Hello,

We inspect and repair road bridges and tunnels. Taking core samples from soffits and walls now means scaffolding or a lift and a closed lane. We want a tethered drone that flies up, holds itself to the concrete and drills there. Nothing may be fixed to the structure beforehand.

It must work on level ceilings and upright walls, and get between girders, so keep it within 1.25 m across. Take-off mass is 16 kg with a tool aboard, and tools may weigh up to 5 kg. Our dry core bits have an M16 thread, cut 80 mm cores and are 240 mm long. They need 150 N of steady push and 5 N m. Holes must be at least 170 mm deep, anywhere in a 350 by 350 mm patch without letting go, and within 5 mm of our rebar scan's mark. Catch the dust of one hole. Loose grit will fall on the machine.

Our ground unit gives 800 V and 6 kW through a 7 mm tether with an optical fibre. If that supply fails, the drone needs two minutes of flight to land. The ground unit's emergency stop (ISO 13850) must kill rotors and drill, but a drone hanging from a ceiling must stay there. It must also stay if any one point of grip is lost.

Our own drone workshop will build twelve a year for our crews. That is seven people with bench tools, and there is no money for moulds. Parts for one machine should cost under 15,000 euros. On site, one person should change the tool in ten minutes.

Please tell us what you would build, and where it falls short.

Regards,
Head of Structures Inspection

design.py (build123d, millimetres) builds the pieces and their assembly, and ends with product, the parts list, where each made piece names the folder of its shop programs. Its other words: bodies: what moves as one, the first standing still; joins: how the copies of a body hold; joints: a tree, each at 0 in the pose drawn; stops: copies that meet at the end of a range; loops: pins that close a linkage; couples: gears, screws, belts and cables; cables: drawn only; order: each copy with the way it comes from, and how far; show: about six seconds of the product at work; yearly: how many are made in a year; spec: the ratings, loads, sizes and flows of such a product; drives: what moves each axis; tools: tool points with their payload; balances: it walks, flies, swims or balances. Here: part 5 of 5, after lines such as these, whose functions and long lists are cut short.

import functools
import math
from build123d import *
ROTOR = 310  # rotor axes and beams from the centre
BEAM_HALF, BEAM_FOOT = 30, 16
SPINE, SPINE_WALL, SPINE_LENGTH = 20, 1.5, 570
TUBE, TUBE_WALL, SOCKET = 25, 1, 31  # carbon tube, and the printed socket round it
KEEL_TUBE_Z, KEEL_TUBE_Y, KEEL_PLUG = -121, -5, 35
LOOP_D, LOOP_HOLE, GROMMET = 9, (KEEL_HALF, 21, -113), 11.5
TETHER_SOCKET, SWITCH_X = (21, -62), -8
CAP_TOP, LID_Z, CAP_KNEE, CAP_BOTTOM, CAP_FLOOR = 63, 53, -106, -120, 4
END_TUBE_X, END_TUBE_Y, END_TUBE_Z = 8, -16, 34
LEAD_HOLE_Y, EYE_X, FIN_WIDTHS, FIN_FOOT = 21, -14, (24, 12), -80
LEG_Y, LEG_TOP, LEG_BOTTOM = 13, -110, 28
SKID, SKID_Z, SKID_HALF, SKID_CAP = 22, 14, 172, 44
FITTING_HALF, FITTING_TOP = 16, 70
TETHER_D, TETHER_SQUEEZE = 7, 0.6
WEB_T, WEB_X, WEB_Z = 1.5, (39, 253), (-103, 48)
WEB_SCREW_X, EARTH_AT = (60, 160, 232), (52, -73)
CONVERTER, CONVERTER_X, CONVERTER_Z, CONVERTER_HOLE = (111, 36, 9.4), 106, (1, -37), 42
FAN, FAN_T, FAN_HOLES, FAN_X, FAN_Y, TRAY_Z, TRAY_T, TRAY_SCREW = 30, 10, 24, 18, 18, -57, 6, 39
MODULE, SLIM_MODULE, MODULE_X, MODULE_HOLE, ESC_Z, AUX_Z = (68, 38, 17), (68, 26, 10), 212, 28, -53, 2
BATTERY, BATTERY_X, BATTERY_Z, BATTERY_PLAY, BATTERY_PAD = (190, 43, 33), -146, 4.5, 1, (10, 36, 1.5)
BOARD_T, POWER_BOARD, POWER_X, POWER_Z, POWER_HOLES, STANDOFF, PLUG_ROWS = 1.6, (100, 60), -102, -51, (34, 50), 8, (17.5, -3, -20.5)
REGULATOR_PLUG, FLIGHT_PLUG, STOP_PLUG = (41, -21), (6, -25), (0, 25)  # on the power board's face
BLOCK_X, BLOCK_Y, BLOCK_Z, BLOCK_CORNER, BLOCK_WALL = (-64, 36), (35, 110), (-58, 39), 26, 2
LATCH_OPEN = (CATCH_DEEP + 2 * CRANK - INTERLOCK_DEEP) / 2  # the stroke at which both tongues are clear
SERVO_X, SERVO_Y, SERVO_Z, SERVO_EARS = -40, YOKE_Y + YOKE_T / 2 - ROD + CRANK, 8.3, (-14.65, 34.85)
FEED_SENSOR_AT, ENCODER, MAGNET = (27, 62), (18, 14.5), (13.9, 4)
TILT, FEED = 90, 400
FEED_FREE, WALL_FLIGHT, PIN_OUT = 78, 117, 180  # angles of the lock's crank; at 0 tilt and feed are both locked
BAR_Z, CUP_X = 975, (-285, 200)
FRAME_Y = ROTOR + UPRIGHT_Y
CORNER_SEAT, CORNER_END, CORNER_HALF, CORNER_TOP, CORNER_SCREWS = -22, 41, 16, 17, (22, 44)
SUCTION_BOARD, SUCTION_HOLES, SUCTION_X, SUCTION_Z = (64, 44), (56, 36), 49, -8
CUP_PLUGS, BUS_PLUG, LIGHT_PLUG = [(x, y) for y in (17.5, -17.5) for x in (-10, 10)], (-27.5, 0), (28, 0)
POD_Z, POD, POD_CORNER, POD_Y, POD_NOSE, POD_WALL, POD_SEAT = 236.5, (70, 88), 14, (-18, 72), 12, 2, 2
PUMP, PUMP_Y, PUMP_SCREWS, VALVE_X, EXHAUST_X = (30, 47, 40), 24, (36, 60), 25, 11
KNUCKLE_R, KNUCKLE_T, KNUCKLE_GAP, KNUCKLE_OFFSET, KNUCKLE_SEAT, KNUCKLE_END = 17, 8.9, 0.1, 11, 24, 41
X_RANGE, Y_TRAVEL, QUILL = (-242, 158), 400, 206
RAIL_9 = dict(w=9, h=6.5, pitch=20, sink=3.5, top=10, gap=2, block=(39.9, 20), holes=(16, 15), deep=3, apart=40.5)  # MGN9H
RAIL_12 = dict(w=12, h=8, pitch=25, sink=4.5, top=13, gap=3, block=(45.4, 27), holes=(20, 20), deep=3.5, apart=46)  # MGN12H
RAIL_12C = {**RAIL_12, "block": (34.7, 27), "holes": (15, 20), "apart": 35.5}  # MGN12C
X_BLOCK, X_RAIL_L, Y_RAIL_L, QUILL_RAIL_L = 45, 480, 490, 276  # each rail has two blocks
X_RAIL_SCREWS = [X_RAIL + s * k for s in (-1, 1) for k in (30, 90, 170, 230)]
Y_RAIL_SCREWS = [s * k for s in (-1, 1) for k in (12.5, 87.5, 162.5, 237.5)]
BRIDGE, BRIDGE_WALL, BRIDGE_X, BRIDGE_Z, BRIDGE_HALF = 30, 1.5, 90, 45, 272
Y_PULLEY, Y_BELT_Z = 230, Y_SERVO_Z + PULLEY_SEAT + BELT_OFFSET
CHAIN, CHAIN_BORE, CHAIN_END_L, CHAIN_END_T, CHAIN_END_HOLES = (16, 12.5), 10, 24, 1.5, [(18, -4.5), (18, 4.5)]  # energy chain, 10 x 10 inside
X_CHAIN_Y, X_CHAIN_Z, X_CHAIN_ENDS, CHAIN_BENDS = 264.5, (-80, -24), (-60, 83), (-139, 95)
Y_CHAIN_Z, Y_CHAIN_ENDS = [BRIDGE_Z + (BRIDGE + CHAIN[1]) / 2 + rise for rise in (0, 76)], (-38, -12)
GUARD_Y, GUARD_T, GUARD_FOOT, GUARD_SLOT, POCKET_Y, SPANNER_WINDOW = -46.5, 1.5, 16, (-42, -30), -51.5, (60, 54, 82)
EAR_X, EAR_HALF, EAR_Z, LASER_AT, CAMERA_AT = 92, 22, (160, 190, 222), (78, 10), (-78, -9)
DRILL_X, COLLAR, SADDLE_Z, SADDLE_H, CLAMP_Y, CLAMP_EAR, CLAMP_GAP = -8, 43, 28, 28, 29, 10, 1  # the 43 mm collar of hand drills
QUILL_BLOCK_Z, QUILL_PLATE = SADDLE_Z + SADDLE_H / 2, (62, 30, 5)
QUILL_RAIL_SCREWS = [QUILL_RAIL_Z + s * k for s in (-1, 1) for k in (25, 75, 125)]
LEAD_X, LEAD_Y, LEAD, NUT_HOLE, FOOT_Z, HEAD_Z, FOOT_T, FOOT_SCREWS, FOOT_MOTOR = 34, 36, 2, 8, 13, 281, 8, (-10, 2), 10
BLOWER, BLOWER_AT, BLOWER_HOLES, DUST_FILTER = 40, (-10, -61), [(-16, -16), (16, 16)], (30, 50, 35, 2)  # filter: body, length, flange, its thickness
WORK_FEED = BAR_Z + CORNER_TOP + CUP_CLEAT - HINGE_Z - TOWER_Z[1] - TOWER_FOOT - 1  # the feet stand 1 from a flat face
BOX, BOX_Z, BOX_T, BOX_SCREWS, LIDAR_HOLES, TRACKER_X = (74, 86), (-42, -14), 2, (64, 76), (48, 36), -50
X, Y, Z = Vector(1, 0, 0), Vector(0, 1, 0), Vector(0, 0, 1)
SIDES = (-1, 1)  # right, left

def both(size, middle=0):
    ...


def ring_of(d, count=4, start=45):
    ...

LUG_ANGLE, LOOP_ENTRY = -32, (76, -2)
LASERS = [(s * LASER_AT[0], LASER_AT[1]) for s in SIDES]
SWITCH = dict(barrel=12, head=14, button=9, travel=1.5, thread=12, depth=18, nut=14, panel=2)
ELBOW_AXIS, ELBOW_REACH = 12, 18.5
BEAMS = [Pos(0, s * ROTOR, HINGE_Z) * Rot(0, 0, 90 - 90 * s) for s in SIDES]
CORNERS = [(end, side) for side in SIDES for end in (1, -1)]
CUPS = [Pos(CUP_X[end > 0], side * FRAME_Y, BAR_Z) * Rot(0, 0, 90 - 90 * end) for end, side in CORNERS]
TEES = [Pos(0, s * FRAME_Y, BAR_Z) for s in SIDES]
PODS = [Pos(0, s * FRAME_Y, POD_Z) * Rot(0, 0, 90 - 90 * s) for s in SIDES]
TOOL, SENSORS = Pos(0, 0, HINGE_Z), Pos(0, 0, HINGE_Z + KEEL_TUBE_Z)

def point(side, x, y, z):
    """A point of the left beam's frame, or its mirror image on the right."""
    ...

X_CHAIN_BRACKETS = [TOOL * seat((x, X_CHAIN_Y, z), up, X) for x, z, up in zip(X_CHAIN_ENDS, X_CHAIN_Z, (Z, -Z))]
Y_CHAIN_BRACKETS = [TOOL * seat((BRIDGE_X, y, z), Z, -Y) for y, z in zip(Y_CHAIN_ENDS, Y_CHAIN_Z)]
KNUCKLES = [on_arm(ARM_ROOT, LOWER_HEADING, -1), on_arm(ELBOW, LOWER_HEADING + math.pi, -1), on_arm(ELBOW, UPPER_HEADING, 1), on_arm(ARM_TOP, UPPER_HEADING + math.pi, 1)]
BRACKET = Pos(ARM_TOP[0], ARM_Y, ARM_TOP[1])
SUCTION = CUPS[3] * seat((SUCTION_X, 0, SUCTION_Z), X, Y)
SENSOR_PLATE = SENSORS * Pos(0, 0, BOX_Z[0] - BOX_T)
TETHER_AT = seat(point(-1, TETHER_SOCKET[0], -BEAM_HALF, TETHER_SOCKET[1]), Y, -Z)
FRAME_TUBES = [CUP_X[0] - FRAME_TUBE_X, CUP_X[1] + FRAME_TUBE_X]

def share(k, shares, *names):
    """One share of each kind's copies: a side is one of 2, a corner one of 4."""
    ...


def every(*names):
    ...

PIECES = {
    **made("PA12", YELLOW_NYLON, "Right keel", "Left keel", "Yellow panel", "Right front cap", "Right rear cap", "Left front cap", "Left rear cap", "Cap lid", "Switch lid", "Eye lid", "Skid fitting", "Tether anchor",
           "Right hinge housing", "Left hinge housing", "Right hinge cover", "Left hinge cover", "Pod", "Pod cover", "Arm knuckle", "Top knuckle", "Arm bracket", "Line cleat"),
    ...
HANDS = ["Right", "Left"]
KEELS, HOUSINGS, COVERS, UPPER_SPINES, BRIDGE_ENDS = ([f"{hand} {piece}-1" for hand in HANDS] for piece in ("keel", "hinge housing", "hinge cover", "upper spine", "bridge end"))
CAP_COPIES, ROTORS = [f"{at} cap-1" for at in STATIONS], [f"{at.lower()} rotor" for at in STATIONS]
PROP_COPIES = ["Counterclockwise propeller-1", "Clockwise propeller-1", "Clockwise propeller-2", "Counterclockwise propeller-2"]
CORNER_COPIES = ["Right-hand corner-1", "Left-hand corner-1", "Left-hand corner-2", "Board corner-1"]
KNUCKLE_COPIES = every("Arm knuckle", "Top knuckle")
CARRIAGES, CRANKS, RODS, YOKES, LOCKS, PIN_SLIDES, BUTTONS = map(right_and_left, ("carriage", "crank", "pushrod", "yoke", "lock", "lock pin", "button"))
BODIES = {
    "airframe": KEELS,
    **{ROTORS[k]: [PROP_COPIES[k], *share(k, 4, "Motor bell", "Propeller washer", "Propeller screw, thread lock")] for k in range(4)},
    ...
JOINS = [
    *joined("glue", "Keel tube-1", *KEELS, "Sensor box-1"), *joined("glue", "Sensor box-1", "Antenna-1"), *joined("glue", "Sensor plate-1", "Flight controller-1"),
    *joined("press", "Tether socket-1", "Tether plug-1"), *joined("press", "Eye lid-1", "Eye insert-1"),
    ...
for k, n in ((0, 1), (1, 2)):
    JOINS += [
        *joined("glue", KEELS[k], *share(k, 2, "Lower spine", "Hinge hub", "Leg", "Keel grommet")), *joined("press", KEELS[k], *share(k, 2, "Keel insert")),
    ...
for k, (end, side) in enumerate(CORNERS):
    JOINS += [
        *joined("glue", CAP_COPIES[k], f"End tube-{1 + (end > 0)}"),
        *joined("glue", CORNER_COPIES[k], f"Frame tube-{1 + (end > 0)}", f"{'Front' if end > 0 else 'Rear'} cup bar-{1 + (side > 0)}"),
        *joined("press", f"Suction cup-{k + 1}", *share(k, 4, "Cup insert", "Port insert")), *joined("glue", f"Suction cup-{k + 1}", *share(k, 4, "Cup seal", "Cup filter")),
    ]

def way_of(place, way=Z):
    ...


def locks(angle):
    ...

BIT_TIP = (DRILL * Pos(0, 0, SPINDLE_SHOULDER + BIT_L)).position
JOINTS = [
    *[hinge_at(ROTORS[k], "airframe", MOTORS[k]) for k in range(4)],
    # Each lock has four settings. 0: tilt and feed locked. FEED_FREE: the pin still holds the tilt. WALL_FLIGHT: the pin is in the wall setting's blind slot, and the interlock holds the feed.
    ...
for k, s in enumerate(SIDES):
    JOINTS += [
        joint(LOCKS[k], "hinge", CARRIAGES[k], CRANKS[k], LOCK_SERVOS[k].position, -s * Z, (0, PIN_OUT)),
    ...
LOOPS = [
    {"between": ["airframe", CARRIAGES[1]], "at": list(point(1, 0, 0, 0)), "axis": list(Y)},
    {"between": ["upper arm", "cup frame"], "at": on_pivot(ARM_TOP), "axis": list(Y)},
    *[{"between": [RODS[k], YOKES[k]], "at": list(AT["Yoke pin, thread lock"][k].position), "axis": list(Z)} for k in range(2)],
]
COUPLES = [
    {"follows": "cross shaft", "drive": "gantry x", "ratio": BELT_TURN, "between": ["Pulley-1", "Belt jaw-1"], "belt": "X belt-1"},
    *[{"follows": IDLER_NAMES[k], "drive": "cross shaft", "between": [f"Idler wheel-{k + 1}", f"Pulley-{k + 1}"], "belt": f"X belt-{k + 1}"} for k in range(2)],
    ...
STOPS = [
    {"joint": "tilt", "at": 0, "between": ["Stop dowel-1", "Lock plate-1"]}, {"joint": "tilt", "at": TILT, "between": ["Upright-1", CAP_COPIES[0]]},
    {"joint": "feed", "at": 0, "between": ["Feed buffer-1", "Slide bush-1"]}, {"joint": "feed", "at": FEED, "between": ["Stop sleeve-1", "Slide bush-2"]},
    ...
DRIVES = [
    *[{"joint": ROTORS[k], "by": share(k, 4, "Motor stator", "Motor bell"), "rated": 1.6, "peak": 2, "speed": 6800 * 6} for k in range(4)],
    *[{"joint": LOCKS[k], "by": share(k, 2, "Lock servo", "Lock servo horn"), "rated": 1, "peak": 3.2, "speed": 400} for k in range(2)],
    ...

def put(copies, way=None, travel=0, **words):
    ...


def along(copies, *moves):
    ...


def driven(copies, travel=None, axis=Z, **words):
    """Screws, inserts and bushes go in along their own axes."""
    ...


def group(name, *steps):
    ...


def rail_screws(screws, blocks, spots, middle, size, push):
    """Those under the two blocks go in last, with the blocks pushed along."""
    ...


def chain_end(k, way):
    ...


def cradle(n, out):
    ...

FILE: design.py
def beam(k):
    hand, out = HANDS[k].lower(), SIDES[k] * Y
    its = functools.partial(share, k, 2)
    front, rear = 2 * k, 2 * k + 1
    return group(
        f"{hand} beam",
        put(KEELS[k]), driven(its("Keel insert", "Keel grommet", "Window grommet")),
        *([] if k else [driven(every("Tether socket"), 20), driven(every("Socket nut"), 13)]),
        group(f"{hand} hub", put(its("Hinge hub")), *[put(share(2 * k + n, 4, "Hinge bearing outer ring", "Hinge bearing inner ring"), way, 12) for n, way in enumerate((out, -out))]),
        put(UPPER_SPINES[k], Z, 30), put(its("X nut bar"), -X, 520), driven(its("Keel screw")), put(its("Lower spine"), X, 340),
        put(f"@{hand} hub", out, 50), put(its("Lock plate"), out, 10), driven(its("Lock plate screw, thread lock")),
        group(f"{hand} converters", put(its("Converter web")), put(its("Heat sink"), out, 10), put(its("Bus converter"), -out, 10), driven(its("Converter screw")),
              driven(its("Earth tag", "Earth screw", "Earth nut")),
              put(its("Fan tray"), out, 40), driven(its("Tray screw")), put(its("Fan"), -Z, 40), driven(its("Fan screw")),
              put(share(2 * k + 1, 4, "Speed controller"), out, 40), driven(share(2 * k + 1, 4, "Controller screw, thread lock")),
              *([put("Regulator-1", out, 40), put("Stop receiver-1", -out, 20), driven(every("Regulator screw, nylon patch"))] if k else [put("Computer-1", out, 40), put("Fibre converter-1", -out, 20), driven(every("Computer screw"))])),
        group(f"{hand} battery", put(its("Battery web")), put(its("Board standoff"), -out, 15), put(its("Power board"), out, 10), driven(its("Power board screw")),
              put(its("Backup battery"), out, 20), *[cradle(n, out) for n in (2 * k, 2 * k + 1)], driven(its("Cradle screw")),
              put(share(2 * k, 4, "Speed controller"), out, 40), driven(share(2 * k, 4, "Controller screw, thread lock"))),
        put([f"@{hand} converters"], -out, 80), put([f"@{hand} battery"], -out, 80), driven(its("Web screw")),
        put(CAP_COPIES[front], X, 45), put(CAP_COPIES[rear], -X, 45), driven(its("Spine screw")),
        along(share(front, 4, "Motor plate"), Z * 20, Y * SIDES[k] * 8, Z * 170), along(share(rear, 4, "Motor plate"), Z * 20, Y * SIDES[k] * 8, Z * 170),
        *[put(share(n, 4, "Motor stator", "Motor bell"), -Z, 15) for n in (front, rear)],
        *[along([copy], Z * 20, out * 4, Z * 160) for copy in its("Motor screw, thread lock")],
        put(share(k, 3, "Idler sleeve", "Idler wheel"), -out, 15), driven(its("X idler screw")), along(its("Idler washer"), out * 25, Z * 70), along(its("Idler nut"), out * 25, Z * 70),
        *([put(every("Stub bearing outer ring", "Stub bearing inner ring"), -out, 12), put("Shaft stub-1", -out, 12)] if k else
          [along(every("X servo", "X servo horn"), out * 10, Z * 80), driven(every("X servo screw")), put("X servo hub-1", -out, 20), driven(share(0, 2, "Hub screw, thread lock"), 60),
           put(every("X bearing outer ring", "X bearing inner ring"), -out, 50)]),
        put(share(k, 3, "Pulley"), -out, 40), driven(share(k, 3, "Pulley set screw, thread lock")),
        put(its("Leg"), -Z, 55), put(its("Skid fitting"), -Z, 65), put(its("Skid"), X, 210), driven(its("Skid cap"), 40))


def carriage(k):
    out, its = SIDES[k] * Y, functools.partial(share, k, 2)
    return group(
        CARRIAGES[k],
        put(HOUSINGS[k]), driven(its("Axle insert")), driven(its("Stop dowel")), driven(its("Slide bush"), 30), driven(its("Pin bush"), 50),
        put(its("Hinge axle"), -out, 10), driven(its("Axle screw, thread lock"), 60), *([] if k else [put("Tilt magnet-1", -out, 10)]),
        put(its("Lock servo", "Lock servo horn"), Z, 60), driven(its("Lock servo screw"), 45),
        group(YOKES[k], put(its("Yoke")), put(its("Lock pin"), -out, 10), driven(its("Yoke screw, thread lock")), put(its("Latch"), -Z, 10), driven(its("Latch screw, thread lock"))),
        put("@" + YOKES[k], out, 85))


def close_carriage(k):
    its = functools.partial(share, k, 2)
    return sum([put(its("Pushrod"), -Z, 60), driven(its("Crank pin, thread lock", "Yoke pin, thread lock"), 60),
                put(COVERS[k], SIDES[k] * Y, 80), driven(its("Hinge cover screw", "Cover grommet")), *([] if k else [driven(every("Feed sensor"))])], [])


def frame_side(k):
    out, its = SIDES[k] * Y, functools.partial(share, k, 2)
    return group(
        f"{HANDS[k].lower()} frame side",
        put(its("Tee")), put(its("Upright"), -Z, 70), put(its("Stop sleeve"), -Z, 660), put(its("Front cup bar"), X, 70), put(its("Rear cup bar"), -X, 70),
        *[put(share(2 * k + n, 4, "Gusset"), s * Y, 10) for n, s in enumerate(SIDES)], driven(its("Gusset screw")), driven(its("Gusset nut")),
        put(CORNER_COPIES[2 * k], X, 40), put(CORNER_COPIES[2 * k + 1], -X, 40))


def cup(k):
    its = functools.partial(share, k, 4)
    return group(f"cup {k + 1}", put(its("Suction cup")), driven(its("Cup insert", "Port insert")), driven(its("Hose elbow")), put(its("Cup filter", "Cup seal"), Z, 20)) \
        + put(f"@cup {k + 1}", Z, 30) + driven(its("Cup screw"), 45)


def pod(k):
    """The hoses and leads are drawn through the upright with the cup frame. They hang out of the open pod, and go onto each pump before it is put in."""
    out, its = SIDES[k] * Y, functools.partial(share, k, 2)
    pumps = [group(f"pump {n + 1}", put(share(n, 4, "Vacuum pump")), put(share(n, 4, "Vent valve"), -out, 10), driven(share(n, 4, "Vacuum sensor", "Exhaust silencer"))) + put(f"@pump {n + 1}", out, 80) for n in (2 * k, 2 * k + 1)]
    return sum([group(f"pod {k + 1}", put(its("Pod")), driven(its("Pod insert")), put(its("Feed buffer"), Z, 10)), put(f"@pod {k + 1}", -Z, 70), driven(its("Pod bolt, thread lock"), 75),
                *pumps, driven(its("Pump screw")), put(its("Pod cover"), out, 20), driven(its("Pod screw"))], [])


def switch_lid(k):
    name, its = f"switch lid {k + 1}", functools.partial(share, k, 2)
    return group(name, put(its("Switch lid")), put(its("Battery switch", "Switch button"), Z, 30), put(its("Switch nut"), -Z, 25)) + put("@" + name, Z, 30)


def arm_link(name, k):
    tube = f"{name.capitalize()} tube-1"
    return group(name, put(tube), *[put(KNUCKLE_COPIES[n], way_of(KNUCKLES[n], -X), 30) for n in (2 * k, 2 * k + 1)])


ORDER = sum([
    beam(0), put("@right beam"),
    put(every("End tube", "Keel tube", "Cross shaft"), Y, 40),
    group("sensors", put("Sensor plate-1"), put(every("Lidar", "Tracking camera"), -Z, 10), driven(every("Sensor screw")), put("Flight controller-1", Z, 10),
          put("Sensor box-1", Z, 35), driven(every("Sensor plate screw"), 70), driven(every("Antenna"))),
    put("@sensors", Y, 370), driven(every("Sensor box screw")), beam(1), put("@left beam", Y, 40), driven(every("Shaft screw, thread lock")),
    driven(every("Black panel", "Yellow panel"), 35, Y), driven(every("Panel top screw", "Panel foot screw")), put("Chain tray-1", -Y, 20), driven(every("Chain tray screw")), chain_end(0, Z),
    group("eye lid", put("Eye lid-1"), driven(every("Eye insert", "Safety eye"))), put(every("Cap lid"), Z, 15), put("@eye lid", Z, 15), switch_lid(0), switch_lid(1), driven(every("Lid screw")),
    *[put(share(k, 2, "X rail", "X rail block"), Z, 15) + rail_screws(share(k, 2, "X rail screw"), share(k, 2, "X rail block"), X_RAIL_SCREWS, X_BLOCK, RAIL_9, X * 40)
      + driven(share(k, 2, "X post", "X buffer", "X buffer screw")) for k in range(2)],
    group("bridge", put("Bridge-1"), put("Y nut bar-1", Y, 520), put(every("Y rail", "Y rail block"), -X, 15), rail_screws(every("Y rail screw"), every("Y rail block"), Y_RAIL_SCREWS, 0, RAIL_12, Y * 70),
          put("Idler nut bar-1", -Y, 60), put("Idler spacer-1", -Z, 15), put(share(2, 3, "Idler sleeve", "Idler wheel"), -Z, 15), driven(every("Y idler screw, thread lock")),
          put("Bridge plug-1", -Y, 40), put("Bridge plug-2", Y, 40), driven(share(0, 2, "Rail post", "Rail buffer") + every("Y buffer screw")),
          put("Tool plate-1", -X, 15), driven(every("Tool plate screw, thread lock")), chain_end(2, Z),
          group("right bridge end", put(BRIDGE_ENDS[0]), driven(share(0, 2, "Bridge insert"))),
          group("left bridge end", put(BRIDGE_ENDS[1]), driven(share(1, 2, "Bridge insert")), chain_end(1, -Z), put(every("Y servo", "Y servo horn"), -Z, 15), driven(every("Y servo screw")),
                put("Y servo hub-1", Z, 45), driven(share(1, 2, "Hub screw, thread lock"), 45), put("Pulley-3", Z, 40), driven(share(2, 3, "Pulley set screw, thread lock")),
                put(every("Y bearing outer ring", "Y bearing inner ring"), Z, 10), put("Bearing arm-1", Z, 10)),
          put("@right bridge end", -Z, 20), put("@left bridge end", -Z, 20), put(every("Right carriage plate", "Left carriage plate"), Z, 15), driven(every("Right bridge bolt", "Left bridge bolt")),
          put("Belt block-1", -Z, 30), put("Y belt-1", in_place="wound"), along("Belt jaw-3", X * 2, -Z * 40), driven(every("Y jaw screw"))),
    put("@bridge", Z, 110), driven(every("Carriage screw, thread lock")), put(every("X belt"), in_place="wound"),
    *[along(f"Belt jaw-{k + 1}", -Z * 2, -X * 60, -s * Y * 40) for k, s in enumerate(SIDES)], driven(every("X jaw screw")),
    *[carriage(k) + put("@" + CARRIAGES[k], s * Y, 60) + put(share(k, 2, "Circlip"), -s * Y, 30) for k, s in enumerate(SIDES)],
    group("encoder", put("Keel plug-1"), put("Tilt encoder-1", -Y, 10)), put("@encoder", Y, 20), put("Keel plug-2", -Y, 12),
    group("cup frame", frame_side(0), put("@right frame side"), put(every("Frame tube"), Y, 55), frame_side(1), put("@left frame side", Y, 55), *[cup(k) for k in range(4)],
          put("Line cleat-1", -Y, 10), put("Light strip-1", -Z, 10), put("Arm bracket-1", Y, 15), driven(every("Bracket screw")), put("Suction board-1", -X, 15), driven(every("Suction board screw"))),
    put("@cup frame", Z, 200, aside={copy: [0, s * LATCH_OPEN, 0] for s, yoke in zip(SIDES, YOKES) for copy in BODIES[yoke] if "Yoke pin" not in copy}),
    close_carriage(0), close_carriage(1), pod(0), pod(1),
    arm_link("lower arm", 0), put("@lower arm", -X, 80), arm_link("upper arm", 1), put("@upper arm", Y, 30), driven(every("Arm pin"), 35), driven(every("Arm nut"), 12),
    group("drill", put("Column-1"), driven(every("Tool stud, thread lock")), put(every("Quill rail", "Quill rail block"), -X, 15),
          rail_screws(every("Quill rail screw"), every("Quill rail block"), QUILL_RAIL_SCREWS, QUILL_BLOCK_Z, RAIL_12C, Z * 80), driven(share(1, 2, "Rail post", "Rail buffer") + every("Quill buffer screw")),
          put("Quill plate-1", -X, 15), driven(every("Quill plate screw, thread lock")), put("Saddle-1", -X, 15), driven(every("Saddle screw, thread lock"), 55),
          group("quill drive", put("Quill foot-1"), put(every("Quill motor", "Lead screw"), -Z, 280), driven(every("Quill motor screw, thread lock"))), put("@quill drive", -Z, 280),
          driven(share(0, 2, "Column screw")), put("Lead nut-1", Z, 240), driven(every("Lead nut screw, thread lock")),
          group("quill head", put("Quill head-1"), driven(every("Head insert"))), put("@quill head", Z, 20), driven(share(1, 2, "Column screw")),
          put(every("Drill motor", "Drill spindle"), -X, 60), put("Clamp cap-1", -X, 30), driven(every("Clamp screw")),
          group("tower", put("Tower-1"), driven(every("Line laser", "Aiming camera"), 30)), put("@tower", Z, 330), driven(every("Tower screw")),
          put("Guide ring-1", Z, 25), driven(every("Core bit"), 260), put(every("Dust seal"), Z, 20),
          group("dust bin", put("Dust bin-1"), put("Dust filter-1", X, 60), put("Dust blower-1", X, 10), driven(every("Blower screw"), 40)), put("@dust bin", -Z, 30), driven(every("Dust bin screw"))),
    along("@drill", Z * 14, -X * 60), driven(every("Tool screw"), 15), chain_end(3, Z),
    put("Tether plug-1", Y, 20), driven(every("Tether anchor")), driven(every("Anchor screw")),
    put(PROP_COPIES, -Z, 20), put(every("Propeller washer"), -Z, 10), driven(every("Propeller screw, thread lock")),
], [])


# Electrics
# 800 V 7.5 A from the ground unit: tether, plug, socket, four bus converters, in pairs of double-insulated 1 kV cores; those for the left beam cross inside the front end tube.
#     The tether's earth goes to a tag on each converter web, and through its screws to the converters, heat sinks and spines.
# 50 V 70 A in each beam from two converters. The backup battery lies across it, adds the peaks and takes the rotors' braking current. The power board shares it out:
#     behind its stop switch, two speed controllers, 35 A each, with three phases to each rotor motor, and on the right a 30 A fuse for the drill, 19 A, limited to 25 A;
#     before that switch, a 1 A fuse for the flight controller, which has a feed from each beam, and on the left a 10 A fuse for the regulator, 6 A.
#     Each battery has its own fuse and protection; the push button on the cap's lid works its 5 V on-off input.
# The stop button opens the tether's contactor and, by radio and without any computer, the stop receiver's three contacts: two open the boards' stop switches, which cuts rotors and drill
#     from the batteries too; the third opens the enable line that runs with the servo bus to gantry and quill. Pumps and locks keep their supply, so that a perched drone stays where it is.
# The flight controller has a signal lead of its own to each speed controller, and flies on without the regulator and the computer.
# 12 V 25 A from the regulator. Its leads carry the servo bus too, and the computer hands both on in the right beam:
#     left hinge loop: left lock servo 3 A, then through the arm to the suction board, 3 A, which drives four pumps, four vent valves and the light strip, and reads four vacuum sensors;
#     gantry lead, beside the drill's leads in two energy chains: Y servo 2.3 A, quill motor 3 A, dust blower 1.7 A, the drill's bus lead, lasers and aiming camera;
#     cross lead: computer and fibre converter 1.5 A, right lock servo 3 A with the feed sensor, tilt encoder, X servo 2.3 A;
#     sensor lead: lidar and tracking camera, 0.7 A, and the computer's link to the flight controller; two fans in each beam, 0.3 A.
# Servos and quill motor have their encoders and drivers built in; a lock servo's angle tells whether pin and latch are home. The fibre ends at the fibre converter.
# Leads that cross between the beams are tied along the keel tube. Leads of several cores are drawn as one round cable, and their plugs are left off

BLACK_LEAD, RED_LEAD, ORANGE_LEAD, YELLOW_LEAD, EARTH_LEAD, HOSE = "black rubber", "red plastic", "#f0501e plastic", "#d9a90c plastic", "green plastic", "clear"
HIGH_VOLTAGE = (ORANGE_LEAD, ORANGE_LEAD)


def cable(d, finish, *runs):
    """Straight from corner to corner, with bends of over three diameters' radius."""
    bodies, corners = zip(*[corner for run in runs for corner in run])
    legs = [b - a for a, b in zip(corners, corners[1:])]
    wanted = [0, *(3.2 * d * math.tan(math.radians(a.get_angle(b)) / 2) for a, b in zip(legs, legs[1:])), 0]
    room = [min(1, 0.98 * leg.length / max(a + b, 0.01)) for leg, a, b in zip(legs, wanted, wanted[1:])]
    cut = [w * min(room[max(k - 1, 0):k + 1]) for k, w in enumerate(wanted)]
    ends = [(n, corners[n] + leg.normalized() * sign * cut[n], leg.normalized()) for k, leg in enumerate(legs) for n, sign in ((k, 1), (k + 1, -1))]
    return {"d": d, "finish": finish, "through": [[bodies[n], [round(c, 2) for c in at], [round(c, 4) for c in way]] for n, at, way in ends]}


def run(body, frame, *corners):
    return [(body, (frame * Pos(*at)).position) for at in corners]


def in_beam(k, *corners):
    return run("airframe", BEAMS[k], *corners)


def in_carriage(k, *corners):
    return [(CARRIAGES[k], point(SIDES[k], *at)) for at in corners]


def in_body(*corners):
    return run("airframe", TOOL, *corners)


def on_bridge(*corners):
    return run("bridge", TOOL, *corners)


def in_tool(*corners):
    return run("tool", TOOL, *corners)


LANE, HUB_FACE, PLUG_Y, WINDOW_Z, CONVERTER_Y = 21, 7, 2.3, -99, -16
PLUG_X, PLUG_Z = both(POWER_BOARD[0], POWER_X), [POWER_Z + row for row in PLUG_ROWS]
CONVERTER_ENDS, MODULE_ENDS = both(CONVERTER[0], CONVERTER_X), both(MODULE[0], MODULE_X)
UPPER_WINDOW_Z, TIED_Z = WINDOW_Z + 6, KEEL_TUBE_Z + TUBE / 2 + 2


def from_plug(at, to_z, y=LANE):
    """From an upright plug on the power board to the keel."""
    x, z = POWER_X - at[0], POWER_Z + at[1]
    return [(x, 7, z), (x + 4, y, (z + to_z) / 2), (x + 30, y, to_z), (-46, y, to_z)]


def from_hub(z, to_z, y=LANE):
    """From the computer or the regulator, past the heat sink, to the keel."""
    return [(MODULE_X - 8, HUB_FACE, z), (MODULE_X - 28, y, z), (120, y, to_z), (46, y, to_z)]


def to_window(x, z, row=WINDOW_Z):
    """Down through the keel, and out of its inboard window."""
    return [(x + 14, 10, z), (x, -20, z - 12), (x, -20, row), (x, -BEAM_HALF - 14, row)]


def across(x, row=WINDOW_Z):
    """From the right beam's window along the keel tube to the left beam's."""
    return in_body(*[(x, y, z) for y, z in ((-250, row), (-190, TIED_Z), (-70, TIED_Z), (-52, row), (52, row), (70, TIED_Z), (190, TIED_Z), (250, row))])


def to_flight_controller(k, n, *corners):
    x, side = -8 - 3 * n, SENSORS * Rot(0, 0, 90 - 90 * SIDES[k])
    return in_beam(k, *corners, *to_window(x, -56 - 3 * n)[1:]) + run("airframe", side, (x - 10, 190, 6), (x + 4, 110, -25), (x + 4, 19, -25))


def pair(d, apart, route, finishes=(BLACK_LEAD, RED_LEAD)):
    return [cable(d, finish, [(body, at + apart * s * (d / 2 + 0.1)) for body, at in route]) for s, finish in zip(SIDES, finishes)]


def beam_cables(k):
    side, (low, high), inboard = SIDES[k], CONVERTER_ENDS, CONVERTER_Y
    hole_x, hole_y, hole_z = side * LOOP_HOLE[0], *LOOP_HOLE[1:]
    fan_y, fan_z = FAN_Y + FAN / 2 - SPINE / 2, TRAY_Z - TRAY_T - FAN_T / 2
    loop = in_beam(k, (side * 54, hole_y, hole_z), (side * 72, 33, -97)) + in_carriage(k, (82, 52, -62), (72, 70, -22), (54, *LOOP_ENTRY))
    lead = lambda d, finish, *corners: cable(d, finish, in_beam(k, *corners))
    heavy = lambda d, apart, *corners: pair(d, apart, in_beam(k, *corners))  # 4: 12 AWG; 5: 10 AWG
    battery_end, switch_x = BATTERY_X - BATTERY[0] / 2, -ROTOR - SWITCH_X
    return [
        *pair(3, Y, in_beam(k, (high, inboard, -28), (high + 11, inboard, -28), (high + 11, inboard, -8), (high, inboard, -8)), HIGH_VOLTAGE),
        *heavy(4, Z, (low, inboard - 1, CONVERTER_Z[0]), (26, inboard - 1, CONVERTER_Z[0]), (16, inboard, PLUG_Z[0]), (-34, PLUG_Y, PLUG_Z[0]), (PLUG_X[1], PLUG_Y, PLUG_Z[0])),
        *heavy(4, Z, (low, inboard, -44), (20, inboard, -44), (-30, PLUG_Y + 4.2, PLUG_Z[0] - 2), (PLUG_X[1], PLUG_Y + 4.2, PLUG_Z[0])),
        *heavy(4, Z, (MODULE_X - 8, HUB_FACE, -52), (MODULE_X - 28, LANE, -52), (46, LANE, -52), (10, 15, -64), (-34, PLUG_Y, PLUG_Z[1]), (PLUG_X[1], PLUG_Y, PLUG_Z[1])),
        *heavy(4, Z, (-MODULE_ENDS[0], PLUG_Y, PLUG_Z[1]), (PLUG_X[0], PLUG_Y, PLUG_Z[1])),
        *heavy(5, Y, (battery_end, 13, BATTERY_Z), (-280, 13, BATTERY_Z), (-280, 13, -27), (-180, 13, -27), (-166, PLUG_Y + 3, PLUG_Z[0]), (PLUG_X[0], PLUG_Y + 3, PLUG_Z[0])),
        *[lead(6, BLACK_LEAD, (s * MODULE_ENDS[1], -1, ESC_Z), (s * 270, -1, ESC_Z), (s * ROTOR, LEAD_HOLE_Y, -62), (s * ROTOR, LEAD_HOLE_Y, CAP_BOTTOM)) for s in SIDES],
        *[lead(1.2, BLACK_LEAD, (switch_x + n, 0, CAP_TOP - SWITCH["depth"] - 5), (switch_x + n, 0, BATTERY_Z + n), (battery_end, -2, BATTERY_Z + n)) for n in both(5)],
        cable(2.5, RED_LEAD, to_flight_controller(k, 0, *from_plug(FLIGHT_PLUG, -60), (-22, 10, -60))),
        cable(2, BLACK_LEAD, to_flight_controller(k, 1, (-196, HUB_FACE, -44), (-180, 23, -38), (-46, 23, -38), (-20, 12, -48))),
        cable(2, BLACK_LEAD, to_flight_controller(k, 2, (196, HUB_FACE, -42), (182, 25.5, -34), (46, 25.5, -34), (30, 14, -38), (0, 8, -56))),
        *[lead(1.2, finish, (MODULE_X, HUB_FACE, n - 14), (MODULE_X - 14, 25.5, n - 16), (156, 25.5, n - 63), (x + 10, 25.5, fan_z + n), (x, fan_y, fan_z + n))
          for x, first in ((CONVERTER_X + FAN_X, 0), (CONVERTER_X - FAN_X, 2.6)) for n, finish in ((first, RED_LEAD), (first + 1.3, BLACK_LEAD))],
        cable(5, BLACK_LEAD, in_beam(k, *from_hub(-6, -46), (20, 16, -52), (side * 13, 16, -64), (side * 14, hole_y, -88), (side * 18, hole_y, hole_z)), loop, in_carriage(k, (24, *LOOP_ENTRY), (4, 84, 20), (SERVO_X + 10, 80, 22))),
        cable(LOOP_D, YELLOW_LEAD, in_beam(k, (hole_x - side * 4, hole_y, hole_z)), loop, in_carriage(k, (BLOCK_X[1] - 4, *LOOP_ENTRY))),  # the braided sleeve on the hinge loop
    ]


def arm_corners(knuckle, *corners):
    return run("lower arm" if knuckle < 2 else "upper arm", KNUCKLES[knuckle], *corners)


IN_KNUCKLE = [(34, -KNUCKLE_OFFSET, 1), (19, -KNUCKLE_OFFSET, 3), (5, -9, 2.8)]


def on_frame(frame, *corners):
    return run("cup frame", frame, *corners)


def from_board(x, y):
    out = 24 + y / 7
    return on_frame(SUCTION, (x, y, 7), (x + y / 7, y, out), (x + y / 7, -40, out), (x / 3, -36, -SUCTION_X))


def down_the_upright(k, end, y, x):
    """From a corner along the bar, round the tee and down to the pod, at x, y in the upright's bore."""
    side = SIDES[k]
    return on_frame(TEES[k], (end * 60, side * y, -end * x / 2), (x, side * y, -end * x / 2), (x, side * y, POD_Z - BAR_Z - 32))


def pod_cables(k, n):
    """One cup's pump, valve and sensor: the lead from the board, the short wires, and the hose."""
    side, end = SIDES[k], (1, -1)[n]
    s, rear, y = end * side, CUPS[2 * k + 1], 4.8 * end
    x, row = CUP_PLUGS[2 * n + 1 - k]
    crossing = [] if k else on_frame(SUCTION, (46, -34, -14)) + on_frame(Pos(FRAME_TUBES[0] + 9 * (1 - n), 0, BAR_Z - 9 - 4 * n), (0, FRAME_Y - 60, -2), (0, 60 - FRAME_Y, -2)) + on_frame(rear, (-2, 3 * end, -34))
    into_bar = on_frame(rear, (-12, -y, -8), (-40, -y, -6))
    return [
        cable(4, ORANGE_LEAD, from_board(x, row)[:3 + k], crossing, into_bar, down_the_upright(k, -1, y, -6), on_frame(PODS[k], (s * 14, 44, -34), (s * 14, 48, -PUMP[2] / 2))),
        *[cable(1.2, finish, on_frame(PODS[k], (s * at, 34, -PUMP[2] / 2), (s * at, 29, -27), (s * at, 21, -25), (s * at, 21, -12))) for at, finish in ((26, RED_LEAD), (28, BLACK_LEAD))],
        *[cable(1.2, finish, on_frame(PODS[k], (s * at, 36, PUMP[2] / 2), (s * at, 32, 29), (s * at, PUMP_Y - 8, 29), (s * at, PUMP_Y - 8, 21)))
          for at, finish in ((23, RED_LEAD), (25, YELLOW_LEAD), (27, BLACK_LEAD))],
        cable(4, HOSE, on_frame(CUPS[2 * k + n], (6 - ELBOW_REACH, 0, CORNER_TOP - ELBOW_AXIS + 1.5), (-50, 0, CORNER_TOP - ELBOW_AXIS + 1.5)), down_the_upright(k, end, y, 6),
              on_frame(PODS[k], (s * VALVE_X, PUMP_Y - 8, -32), (s * VALVE_X, PUMP_Y - 8, -14))),
    ]


def chain_bend(tangent, way, heights):
    """The corners, along and up, of a chain's half turn."""
    r, middle = (heights[1] - heights[0]) / 2, sum(heights) / 2
    return [(tangent + way * r * out, middle + r * up) for out, up in ((0.41, -1), (1, -0.41), (1, 0.41), (0.41, 1))]


def x_chain(beside=0, inward=0):
    """From the tray on the left beam to the bridge."""
    y, heights = X_CHAIN_Y + beside, (X_CHAIN_Z[0] + inward, X_CHAIN_Z[1] - inward)
    return in_body(*[(x, y, z) for x, z in [(X_CHAIN_ENDS[0], heights[0]), *chain_bend(CHAIN_BENDS[0], -1, heights)]]) + on_bridge((X_CHAIN_ENDS[1], y, heights[1]))


def y_chain(beside=0, inward=0):
    """From the bridge's top to the tower."""
    x, heights = BRIDGE_X + beside, (Y_CHAIN_Z[0] + inward, Y_CHAIN_Z[1] - inward)
    return on_bridge(*[(x, y, z) for y, z in [(Y_CHAIN_ENDS[0], heights[0]), *chain_bend(CHAIN_BENDS[1], 1, heights)]]) + in_tool((x, Y_CHAIN_ENDS[1], heights[1]))


def over_bracket(body, bracket, beside, up):
    """Clear of a chain bracket's screws, away from the chain."""
    return run(body, bracket, (CHAIN_END_L / 2 + 2, beside, up + 2))


def to_bridge(beside, inward):
    return over_bracket("airframe", X_CHAIN_BRACKETS[0], beside, inward) + x_chain(beside, inward) + over_bracket("bridge", X_CHAIN_BRACKETS[1], -beside, inward)


def to_tower(beside, inward, z, entry):
    """Tied along the bridge's front, through the Y chain, and into the tower's pocket."""
    front, x, lift = BRIDGE_X + BRIDGE / 2 + 3, BRIDGE_X + beside, Y_CHAIN_Z[0] + inward + 2
    return (on_bridge((front, 170, z), (front, -30, z), (x + 34, -70, lift), (x + 34, -100, lift), (x, -100, lift)) + over_bracket("bridge", Y_CHAIN_BRACKETS[0], beside, inward) + y_chain(beside, inward)
            + over_bracket("tool", Y_CHAIN_BRACKETS[1], beside, -inward) + in_tool((x, POCKET_Y, Y_CHAIN_Z[1] + entry)))


def to_drill(n):
    """One of the three loops that roll behind the tower's guard as the quill moves."""
    rising, falling, top, slot, under = 30 - 4 * n, -24 + 4 * n, 186 - 4 * n, sum(GUARD_SLOT) / 2 - 1, -19 - 4 * n
    return in_tool((rising, POCKET_Y, top), (falling, POCKET_Y, top), (falling, POCKET_Y, 80)) + run("quill", TOOL, (falling, POCKET_Y, 6), (slot, POCKET_Y, under), (slot, -30, under), (DRILL_X - 22, -21.8, under))


def drill_lead(n):
    s, x = SIDES[n], BRIDGE_X + 44 + 4 * n
    return cable(3.5, (RED_LEAD, BLACK_LEAD)[n], in_beam(0, (PLUG_X[1], PLUG_Y, PLUG_Z[2] - 1.8 * s), (-30, PLUG_Y, PLUG_Z[2] - 1.8 * s), (-12, -4, -62), *to_window(3 - 1.8 * s, -54)[1:]), across(1.8 * s - 3),
                 in_body((-6, X_CHAIN_Y - 2.3, -90 + 1.9 * s), (-18, X_CHAIN_Y - 2.3, X_CHAIN_Z[0] + 2 + 1.9 * s)), to_bridge(-2.3, 1.9 * s),
                 on_bridge((x, X_CHAIN_Y - 2.3, X_CHAIN_Z[1] - 2 - 1.9 * s), (x, 204, X_CHAIN_Z[1] - 3), (BRIDGE_X + 26, 198, 48 + 1.9 * s)), to_tower(2.3, -1.9 * s, 48 + 1.9 * s, 2.4 + 1.9 * s),
                 in_tool((30 - 4 * n, POCKET_Y, Y_CHAIN_Z[1] + 2.4 + 1.9 * s)), to_drill(n))


ANCHOR_Y = FITTING_HALF + TETHER_D / 2 - TETHER_SQUEEZE - ROTOR - LEG_Y
PLUG_END = (TETHER_AT * Pos(24, 0, 14)).position
SOCKET_X, SOCKET_Z = -TETHER_SOCKET[0], TETHER_SOCKET[1]
TO_EARTH = [(x, -SPINE / 2 - WEB_T - 2.2, EARTH_AT[1]) for x in (22, EARTH_AT[0] - 10)]
FROM_RECEIVER = [(196, -17, AUX_Z - SLIM_MODULE[1] / 2), (196, -17, -36), (190, -20, -60), (16, -20, -60)]
TO_CONVERTER = [(44, -20, -63), (CONVERTER_ENDS[1] + 12, -19, -63), (CONVERTER_ENDS[1] + 12, CONVERTER_Y, -44), (CONVERTER_ENDS[1], CONVERTER_Y, -44)]

TO_END_TUBE = [(285, -12, -48), (ROTOR + END_TUBE_X, 2, -20), (ROTOR + END_TUBE_X, 2, END_TUBE_Z), (ROTOR + END_TUBE_X, -60, END_TUBE_Z)]
TETHER = [(x, ANCHOR_Y, z) for x, z in ((-92, -460), (-103, -375), (-103, -315), (-96, -250), (-40, -110), (0, -10), (0, 96))]
RELIEF_RING = Vector(-101, ANCHOR_Y - 6, -281)

CABLES = [
    # The tether runs on to the ground unit, which is left out
    cable(TETHER_D, YELLOW_LEAD, run("airframe", Pos(), *TETHER, (PLUG_END.X, PLUG_END.Y, 190), tuple(PLUG_END))),
    # Its weight hangs by a cable grip, a ring and a cord on the right skid; grip and ring are drawn as cords
    cable(13, YELLOW_LEAD, run("airframe", Pos(), *TETHER[1:3])),
    cable(3, "white plastic", run("airframe", Pos(), (-14, -ROTOR - LEG_Y, SKID_Z - SKID / 2), RELIEF_RING + Z * 14)),
    cable(3, "white plastic", run("airframe", Pos(), RELIEF_RING - Z * 14, Vector(TETHER[2]) - Y * 5)),
    cable(3, "stainless steel", run("airframe", Pos(RELIEF_RING), (0, 0, -14), *[(x, 0, z) for x, z in ring_of(30.3, 8, -67.5)], (0, 0, -14))),
    *pair(3, Y, in_beam(0, (SOCKET_X + 8, -20, SOCKET_Z), *TO_CONVERTER), HIGH_VOLTAGE),
    *pair(3, (X + Z).normalized(), in_beam(0, (SOCKET_X - 8, -20, SOCKET_Z), (-245, -20, SOCKET_Z), *[(-x, y, z) for x, y, z in TO_END_TUBE])
          + in_beam(1, *TO_END_TUBE[::-1], (250, CONVERTER_Y - 2, -44), (CONVERTER_ENDS[1], CONVERTER_Y, -44)), HIGH_VOLTAGE),
    cable(2.5, EARTH_LEAD, in_beam(0, (SOCKET_X + 3, -16, SOCKET_Z), (SOCKET_X + 3, -6, SOCKET_Z), (10, -6, -70), *TO_EARTH)),
    cable(2.5, EARTH_LEAD, in_beam(0, *TO_EARTH[::-1], *to_window(8, -64, UPPER_WINDOW_Z)[1:]), across(-8, UPPER_WINDOW_Z), in_beam(1, *to_window(-8, -64, UPPER_WINDOW_Z)[:0:-1], *TO_EARTH)),
    cable(2, YELLOW_LEAD, in_beam(0, (SOCKET_X + 7, -24, SOCKET_Z + 4), (20, -22.5, -58), (190, -23, -58), (196, -17, -36), (196, -17, AUX_Z - 13))),

    cable(3, BLACK_LEAD, in_beam(0, (MODULE_ENDS[1], -17, AUX_Z), (266, -17, AUX_Z), (266, 3, AUX_Z), (MODULE_ENDS[1], 3, AUX_Z))),
    *beam_cables(0), *beam_cables(1),
    cable(3.5, RED_LEAD, in_beam(1, *from_plug(REGULATOR_PLUG, -52), (-10, 15, -42), *from_hub(10, -35)[::-1])),
    cable(4, BLACK_LEAD, in_beam(1, *from_hub(4, -41), *to_window(3, -60)), across(3), in_beam(0, *to_window(-3, -60)[::-1], *from_hub(4, -41)[::-1])),
    # from the stop receiver to the two power boards and to the regulator
    cable(2.5, BLACK_LEAD, in_beam(1, *FROM_RECEIVER, (-14, 0, -44), *from_plug(STOP_PLUG, -30, 18)[::-1])),
    cable(2, BLACK_LEAD, in_beam(1, *[(x, y - 2.5, z) for x, y, z in FROM_RECEIVER], *to_window(0, -62, UPPER_WINDOW_Z)[1:]), across(0, UPPER_WINDOW_Z),
          in_beam(0, *to_window(0, -50, UPPER_WINDOW_Z)[:0:-1], (-14, 6, -44), *from_plug(STOP_PLUG, -30, 18)[::-1])),
    cable(2, BLACK_LEAD, in_beam(1, (MODULE_ENDS[1], -17, AUX_Z), (266, -17, AUX_Z), (266, 3, AUX_Z), (MODULE_ENDS[1], 3, AUX_Z))),
    cable(2, BLACK_LEAD, in_beam(0, *from_hub(16, -29, 25.5), (34, 12, -32), (18, -18, -32), (18, -20, 0), (ENCODER[0] / 2, -20, 0))),
    cable(2, BLACK_LEAD, in_carriage(0, (SERVO_X + 10, 76, 26), (-22, 82, 14), (FEED_SENSOR_AT[0], 82, 12), (*FEED_SENSOR_AT, 12), (*FEED_SENSOR_AT, BLOCK_Z[1] - 14))),
    cable(3.5, BLACK_LEAD, in_beam(0, (MODULE_ENDS[1], 2, AUX_Z - 12), (270, 0, AUX_Z - 12), (ROTOR - 14.25, 0, -16))),
    cable(3.5, BLACK_LEAD, in_beam(0, *from_hub(10, -35), *to_window(12, -56)), run("airframe", SENSORS, (-17, -190, 6), (-8, -110, -27), (-8, -40, -27), (-8, -19, -29))),
    cable(3, BLACK_LEAD, run("airframe", SENSOR_PLATE, (6, 19, 12), (6, 27, 10), (6, 27, 0))),
    cable(2, BLACK_LEAD, run("airframe", SENSOR_PLATE, (-6, 19, 14), (-6, 62, 14), (-34, 58, -4), (TRACKER_X, 36, -12), (TRACKER_X, 12, -12))),
    cable(1.2, BLACK_LEAD, run("airframe", SENSOR_PLATE, (-19, 0, 8), (-30, 0, 10), (-35, 0, 15.8))),
    cable(CHAIN[1], BLACK_LEAD, x_chain()), cable(CHAIN[1], BLACK_LEAD, y_chain()),  # two energy chains of 16 x 12.5, 10 x 10 inside, drawn as round sleeves between their brackets
    cable(4, BLACK_LEAD, in_beam(1, *from_hub(-12, -41, 25), *to_window(9, -62)[:3], (9, -43, WINDOW_Z), (-14, -43, X_CHAIN_Z[0] + 2)), to_bridge(2.4, 0),
          on_bridge((BRIDGE_X + 31, X_CHAIN_Y + 2.4, X_CHAIN_Z[1] - 2), (BRIDGE_X + 31, Y_PULLEY + 14.25, X_CHAIN_Z[1] - 2))),
    cable(4, BLACK_LEAD, on_bridge((BRIDGE_X + 20, Y_PULLEY - 14.25, -20), (BRIDGE_X + 20, 198, -20), (BRIDGE_X + 19, 192, 41)), to_tower(-2.4, 0, 41, -3.6),
          in_tool((38, POCKET_Y, Y_CHAIN_Z[1] - 3.6), (38, POCKET_Y, -34), (LEAD_X + 2, 0, -34), (LEAD_X, LEAD_Y - 13.5, -34))),
    drill_lead(0), drill_lead(1),
    cable(2, BLACK_LEAD, in_tool((LEAD_X - 5, LEAD_Y - 12.5, -28), (30, -20, -28), (22, POCKET_Y, -10)), to_drill(2)),
    cable(2.5, BLACK_LEAD, in_tool((LEAD_X + 4, LEAD_Y - 11.3, -49), (40, 12, -59), (40, BLOWER_AT[0] + 12, BLOWER_AT[1]))),
    cable(2, BLACK_LEAD, in_tool((LEAD_X + 6, LEAD_Y - 12.1, -26), (46, -24, -20), (46, -24, 170), (46, -16, 188), (64, -14, 190), (*LASERS[1], EAR_Z[2] - 30), (*LASERS[1], EAR_Z[2] - 18))),
    *[cable(2, BLACK_LEAD, in_tool((LEAD_X - 13.4, 34.5, n - 26), (n / 2 - 48, 34.5, n - 26), (n / 2 - 48, 46 + n / 2, 20), (n / 2 - 48, 47 + n / 2, 170), (-54, 30, 186 + n),
                                   (-54, 14, 188 + n), (-66, 12, 188 + n), (*at, EAR_Z[2] - 30), (*at, EAR_Z[2] - deep))) for at, deep, n in ((LASERS[0], 18, 0), (CAMERA_AT, 14, 3))],
    cable(3.2, BLACK_LEAD, in_carriage(1, (SERVO_X + 10, 84, 28), (-22, 88, 26), (-22, 100, 14), (-38, 95.5, 22), (-66, 95.5, 37)),
          arm_corners(0, *IN_KNUCKLE[::-1]), arm_corners(1, *IN_KNUCKLE), arm_corners(2, *IN_KNUCKLE[::-1]), arm_corners(3, *[(x, -y, z) for x, y, z in IN_KNUCKLE]),
          on_frame(BRACKET, (-9, -3.5, 7), (-24, -3.5, 6), (-55, -3.5, 0)), on_frame(SUCTION, (*BUS_PLUG, 21), (*BUS_PLUG, 8))),
    *[cable(1.2, finish, on_frame(SUCTION, (LIGHT_PLUG[0], n, 7), (LIGHT_PLUG[0], n, 16), (42, n - 8, 16), (48, n - 12, -21), (FRAME_Y - 300, -3.5, n - 21))) for n, finish in ((-1, RED_LEAD), (1, BLACK_LEAD))],
    *[lead for k in range(2) for n in range(2) for lead in pod_cables(k, n)],
]


def flying(turns, **moves):
    return {**{rotor: 360 * turns * end * -side for rotor, (end, side) in zip(ROTORS, CORNERS)}, **{name.replace("_", " "): to for name, to in moves.items()}}


product = {
    "name": "Tethered perching drone with core drill",
    "yearly": 12,
    "pieces": PIECES, "bodies": BODIES, "joins": JOINS, "joints": JOINTS, "loops": LOOPS, "couples": COUPLES, "stops": STOPS, "drives": DRIVES, "cables": CABLES, "order": ORDER,
    "tools": [{"on": "Core bit-1", "at": list(BIT_TIP), "payload_kg": 5}],
    "balances": True,
    "show": [
        {"move": {**flying(2, gantry_x=-120, gantry_y=-130), **locks(FEED_FREE)}, "seconds": 0.8, "steady": True},  # the cups hold on a ceiling
        {"move": flying(4, feed=WORK_FEED), "seconds": 0.9},
        {"move": {**flying(5), **locks(0)}, "seconds": 0.2},  # the latches take the drilling force
        {"move": flying(7, quill=QUILL, spindle=1440), "seconds": 0.9},
        {"move": flying(8, quill=0, spindle=2160), "seconds": 0.5},
        {"move": {**flying(9), **locks(FEED_FREE)}, "seconds": 0.2},
        {"move": flying(11, feed=0, gantry_x=0, gantry_y=0), "seconds": 0.8},
        {"move": {**flying(12), **locks(PIN_OUT)}, "seconds": 0.2},
        {"move": flying(14, tilt=TILT), "seconds": 0.9},  # set for a wall
        {"move": {**flying(15), **locks(WALL_FLIGHT)}, "seconds": 0.3},
        {"move": {**flying(16), **locks(PIN_OUT)}, "seconds": 0.2},
        {"move": flying(18, tilt=0), "seconds": 0.8},
    ],
    "spec": {"grams": 16000, "volts": 800, "watts": 6000,
             "flows": [{"of": "air", "bar": 0.65, "bore": 2.4, "in": list((cup * Pos(0, 0, CORNER_TOP + 7)).position), "out": list((cup * Pos(-12, 0, CORNER_TOP - ELBOW_AXIS + 1.5)).position)} for cup in CUPS]},
}
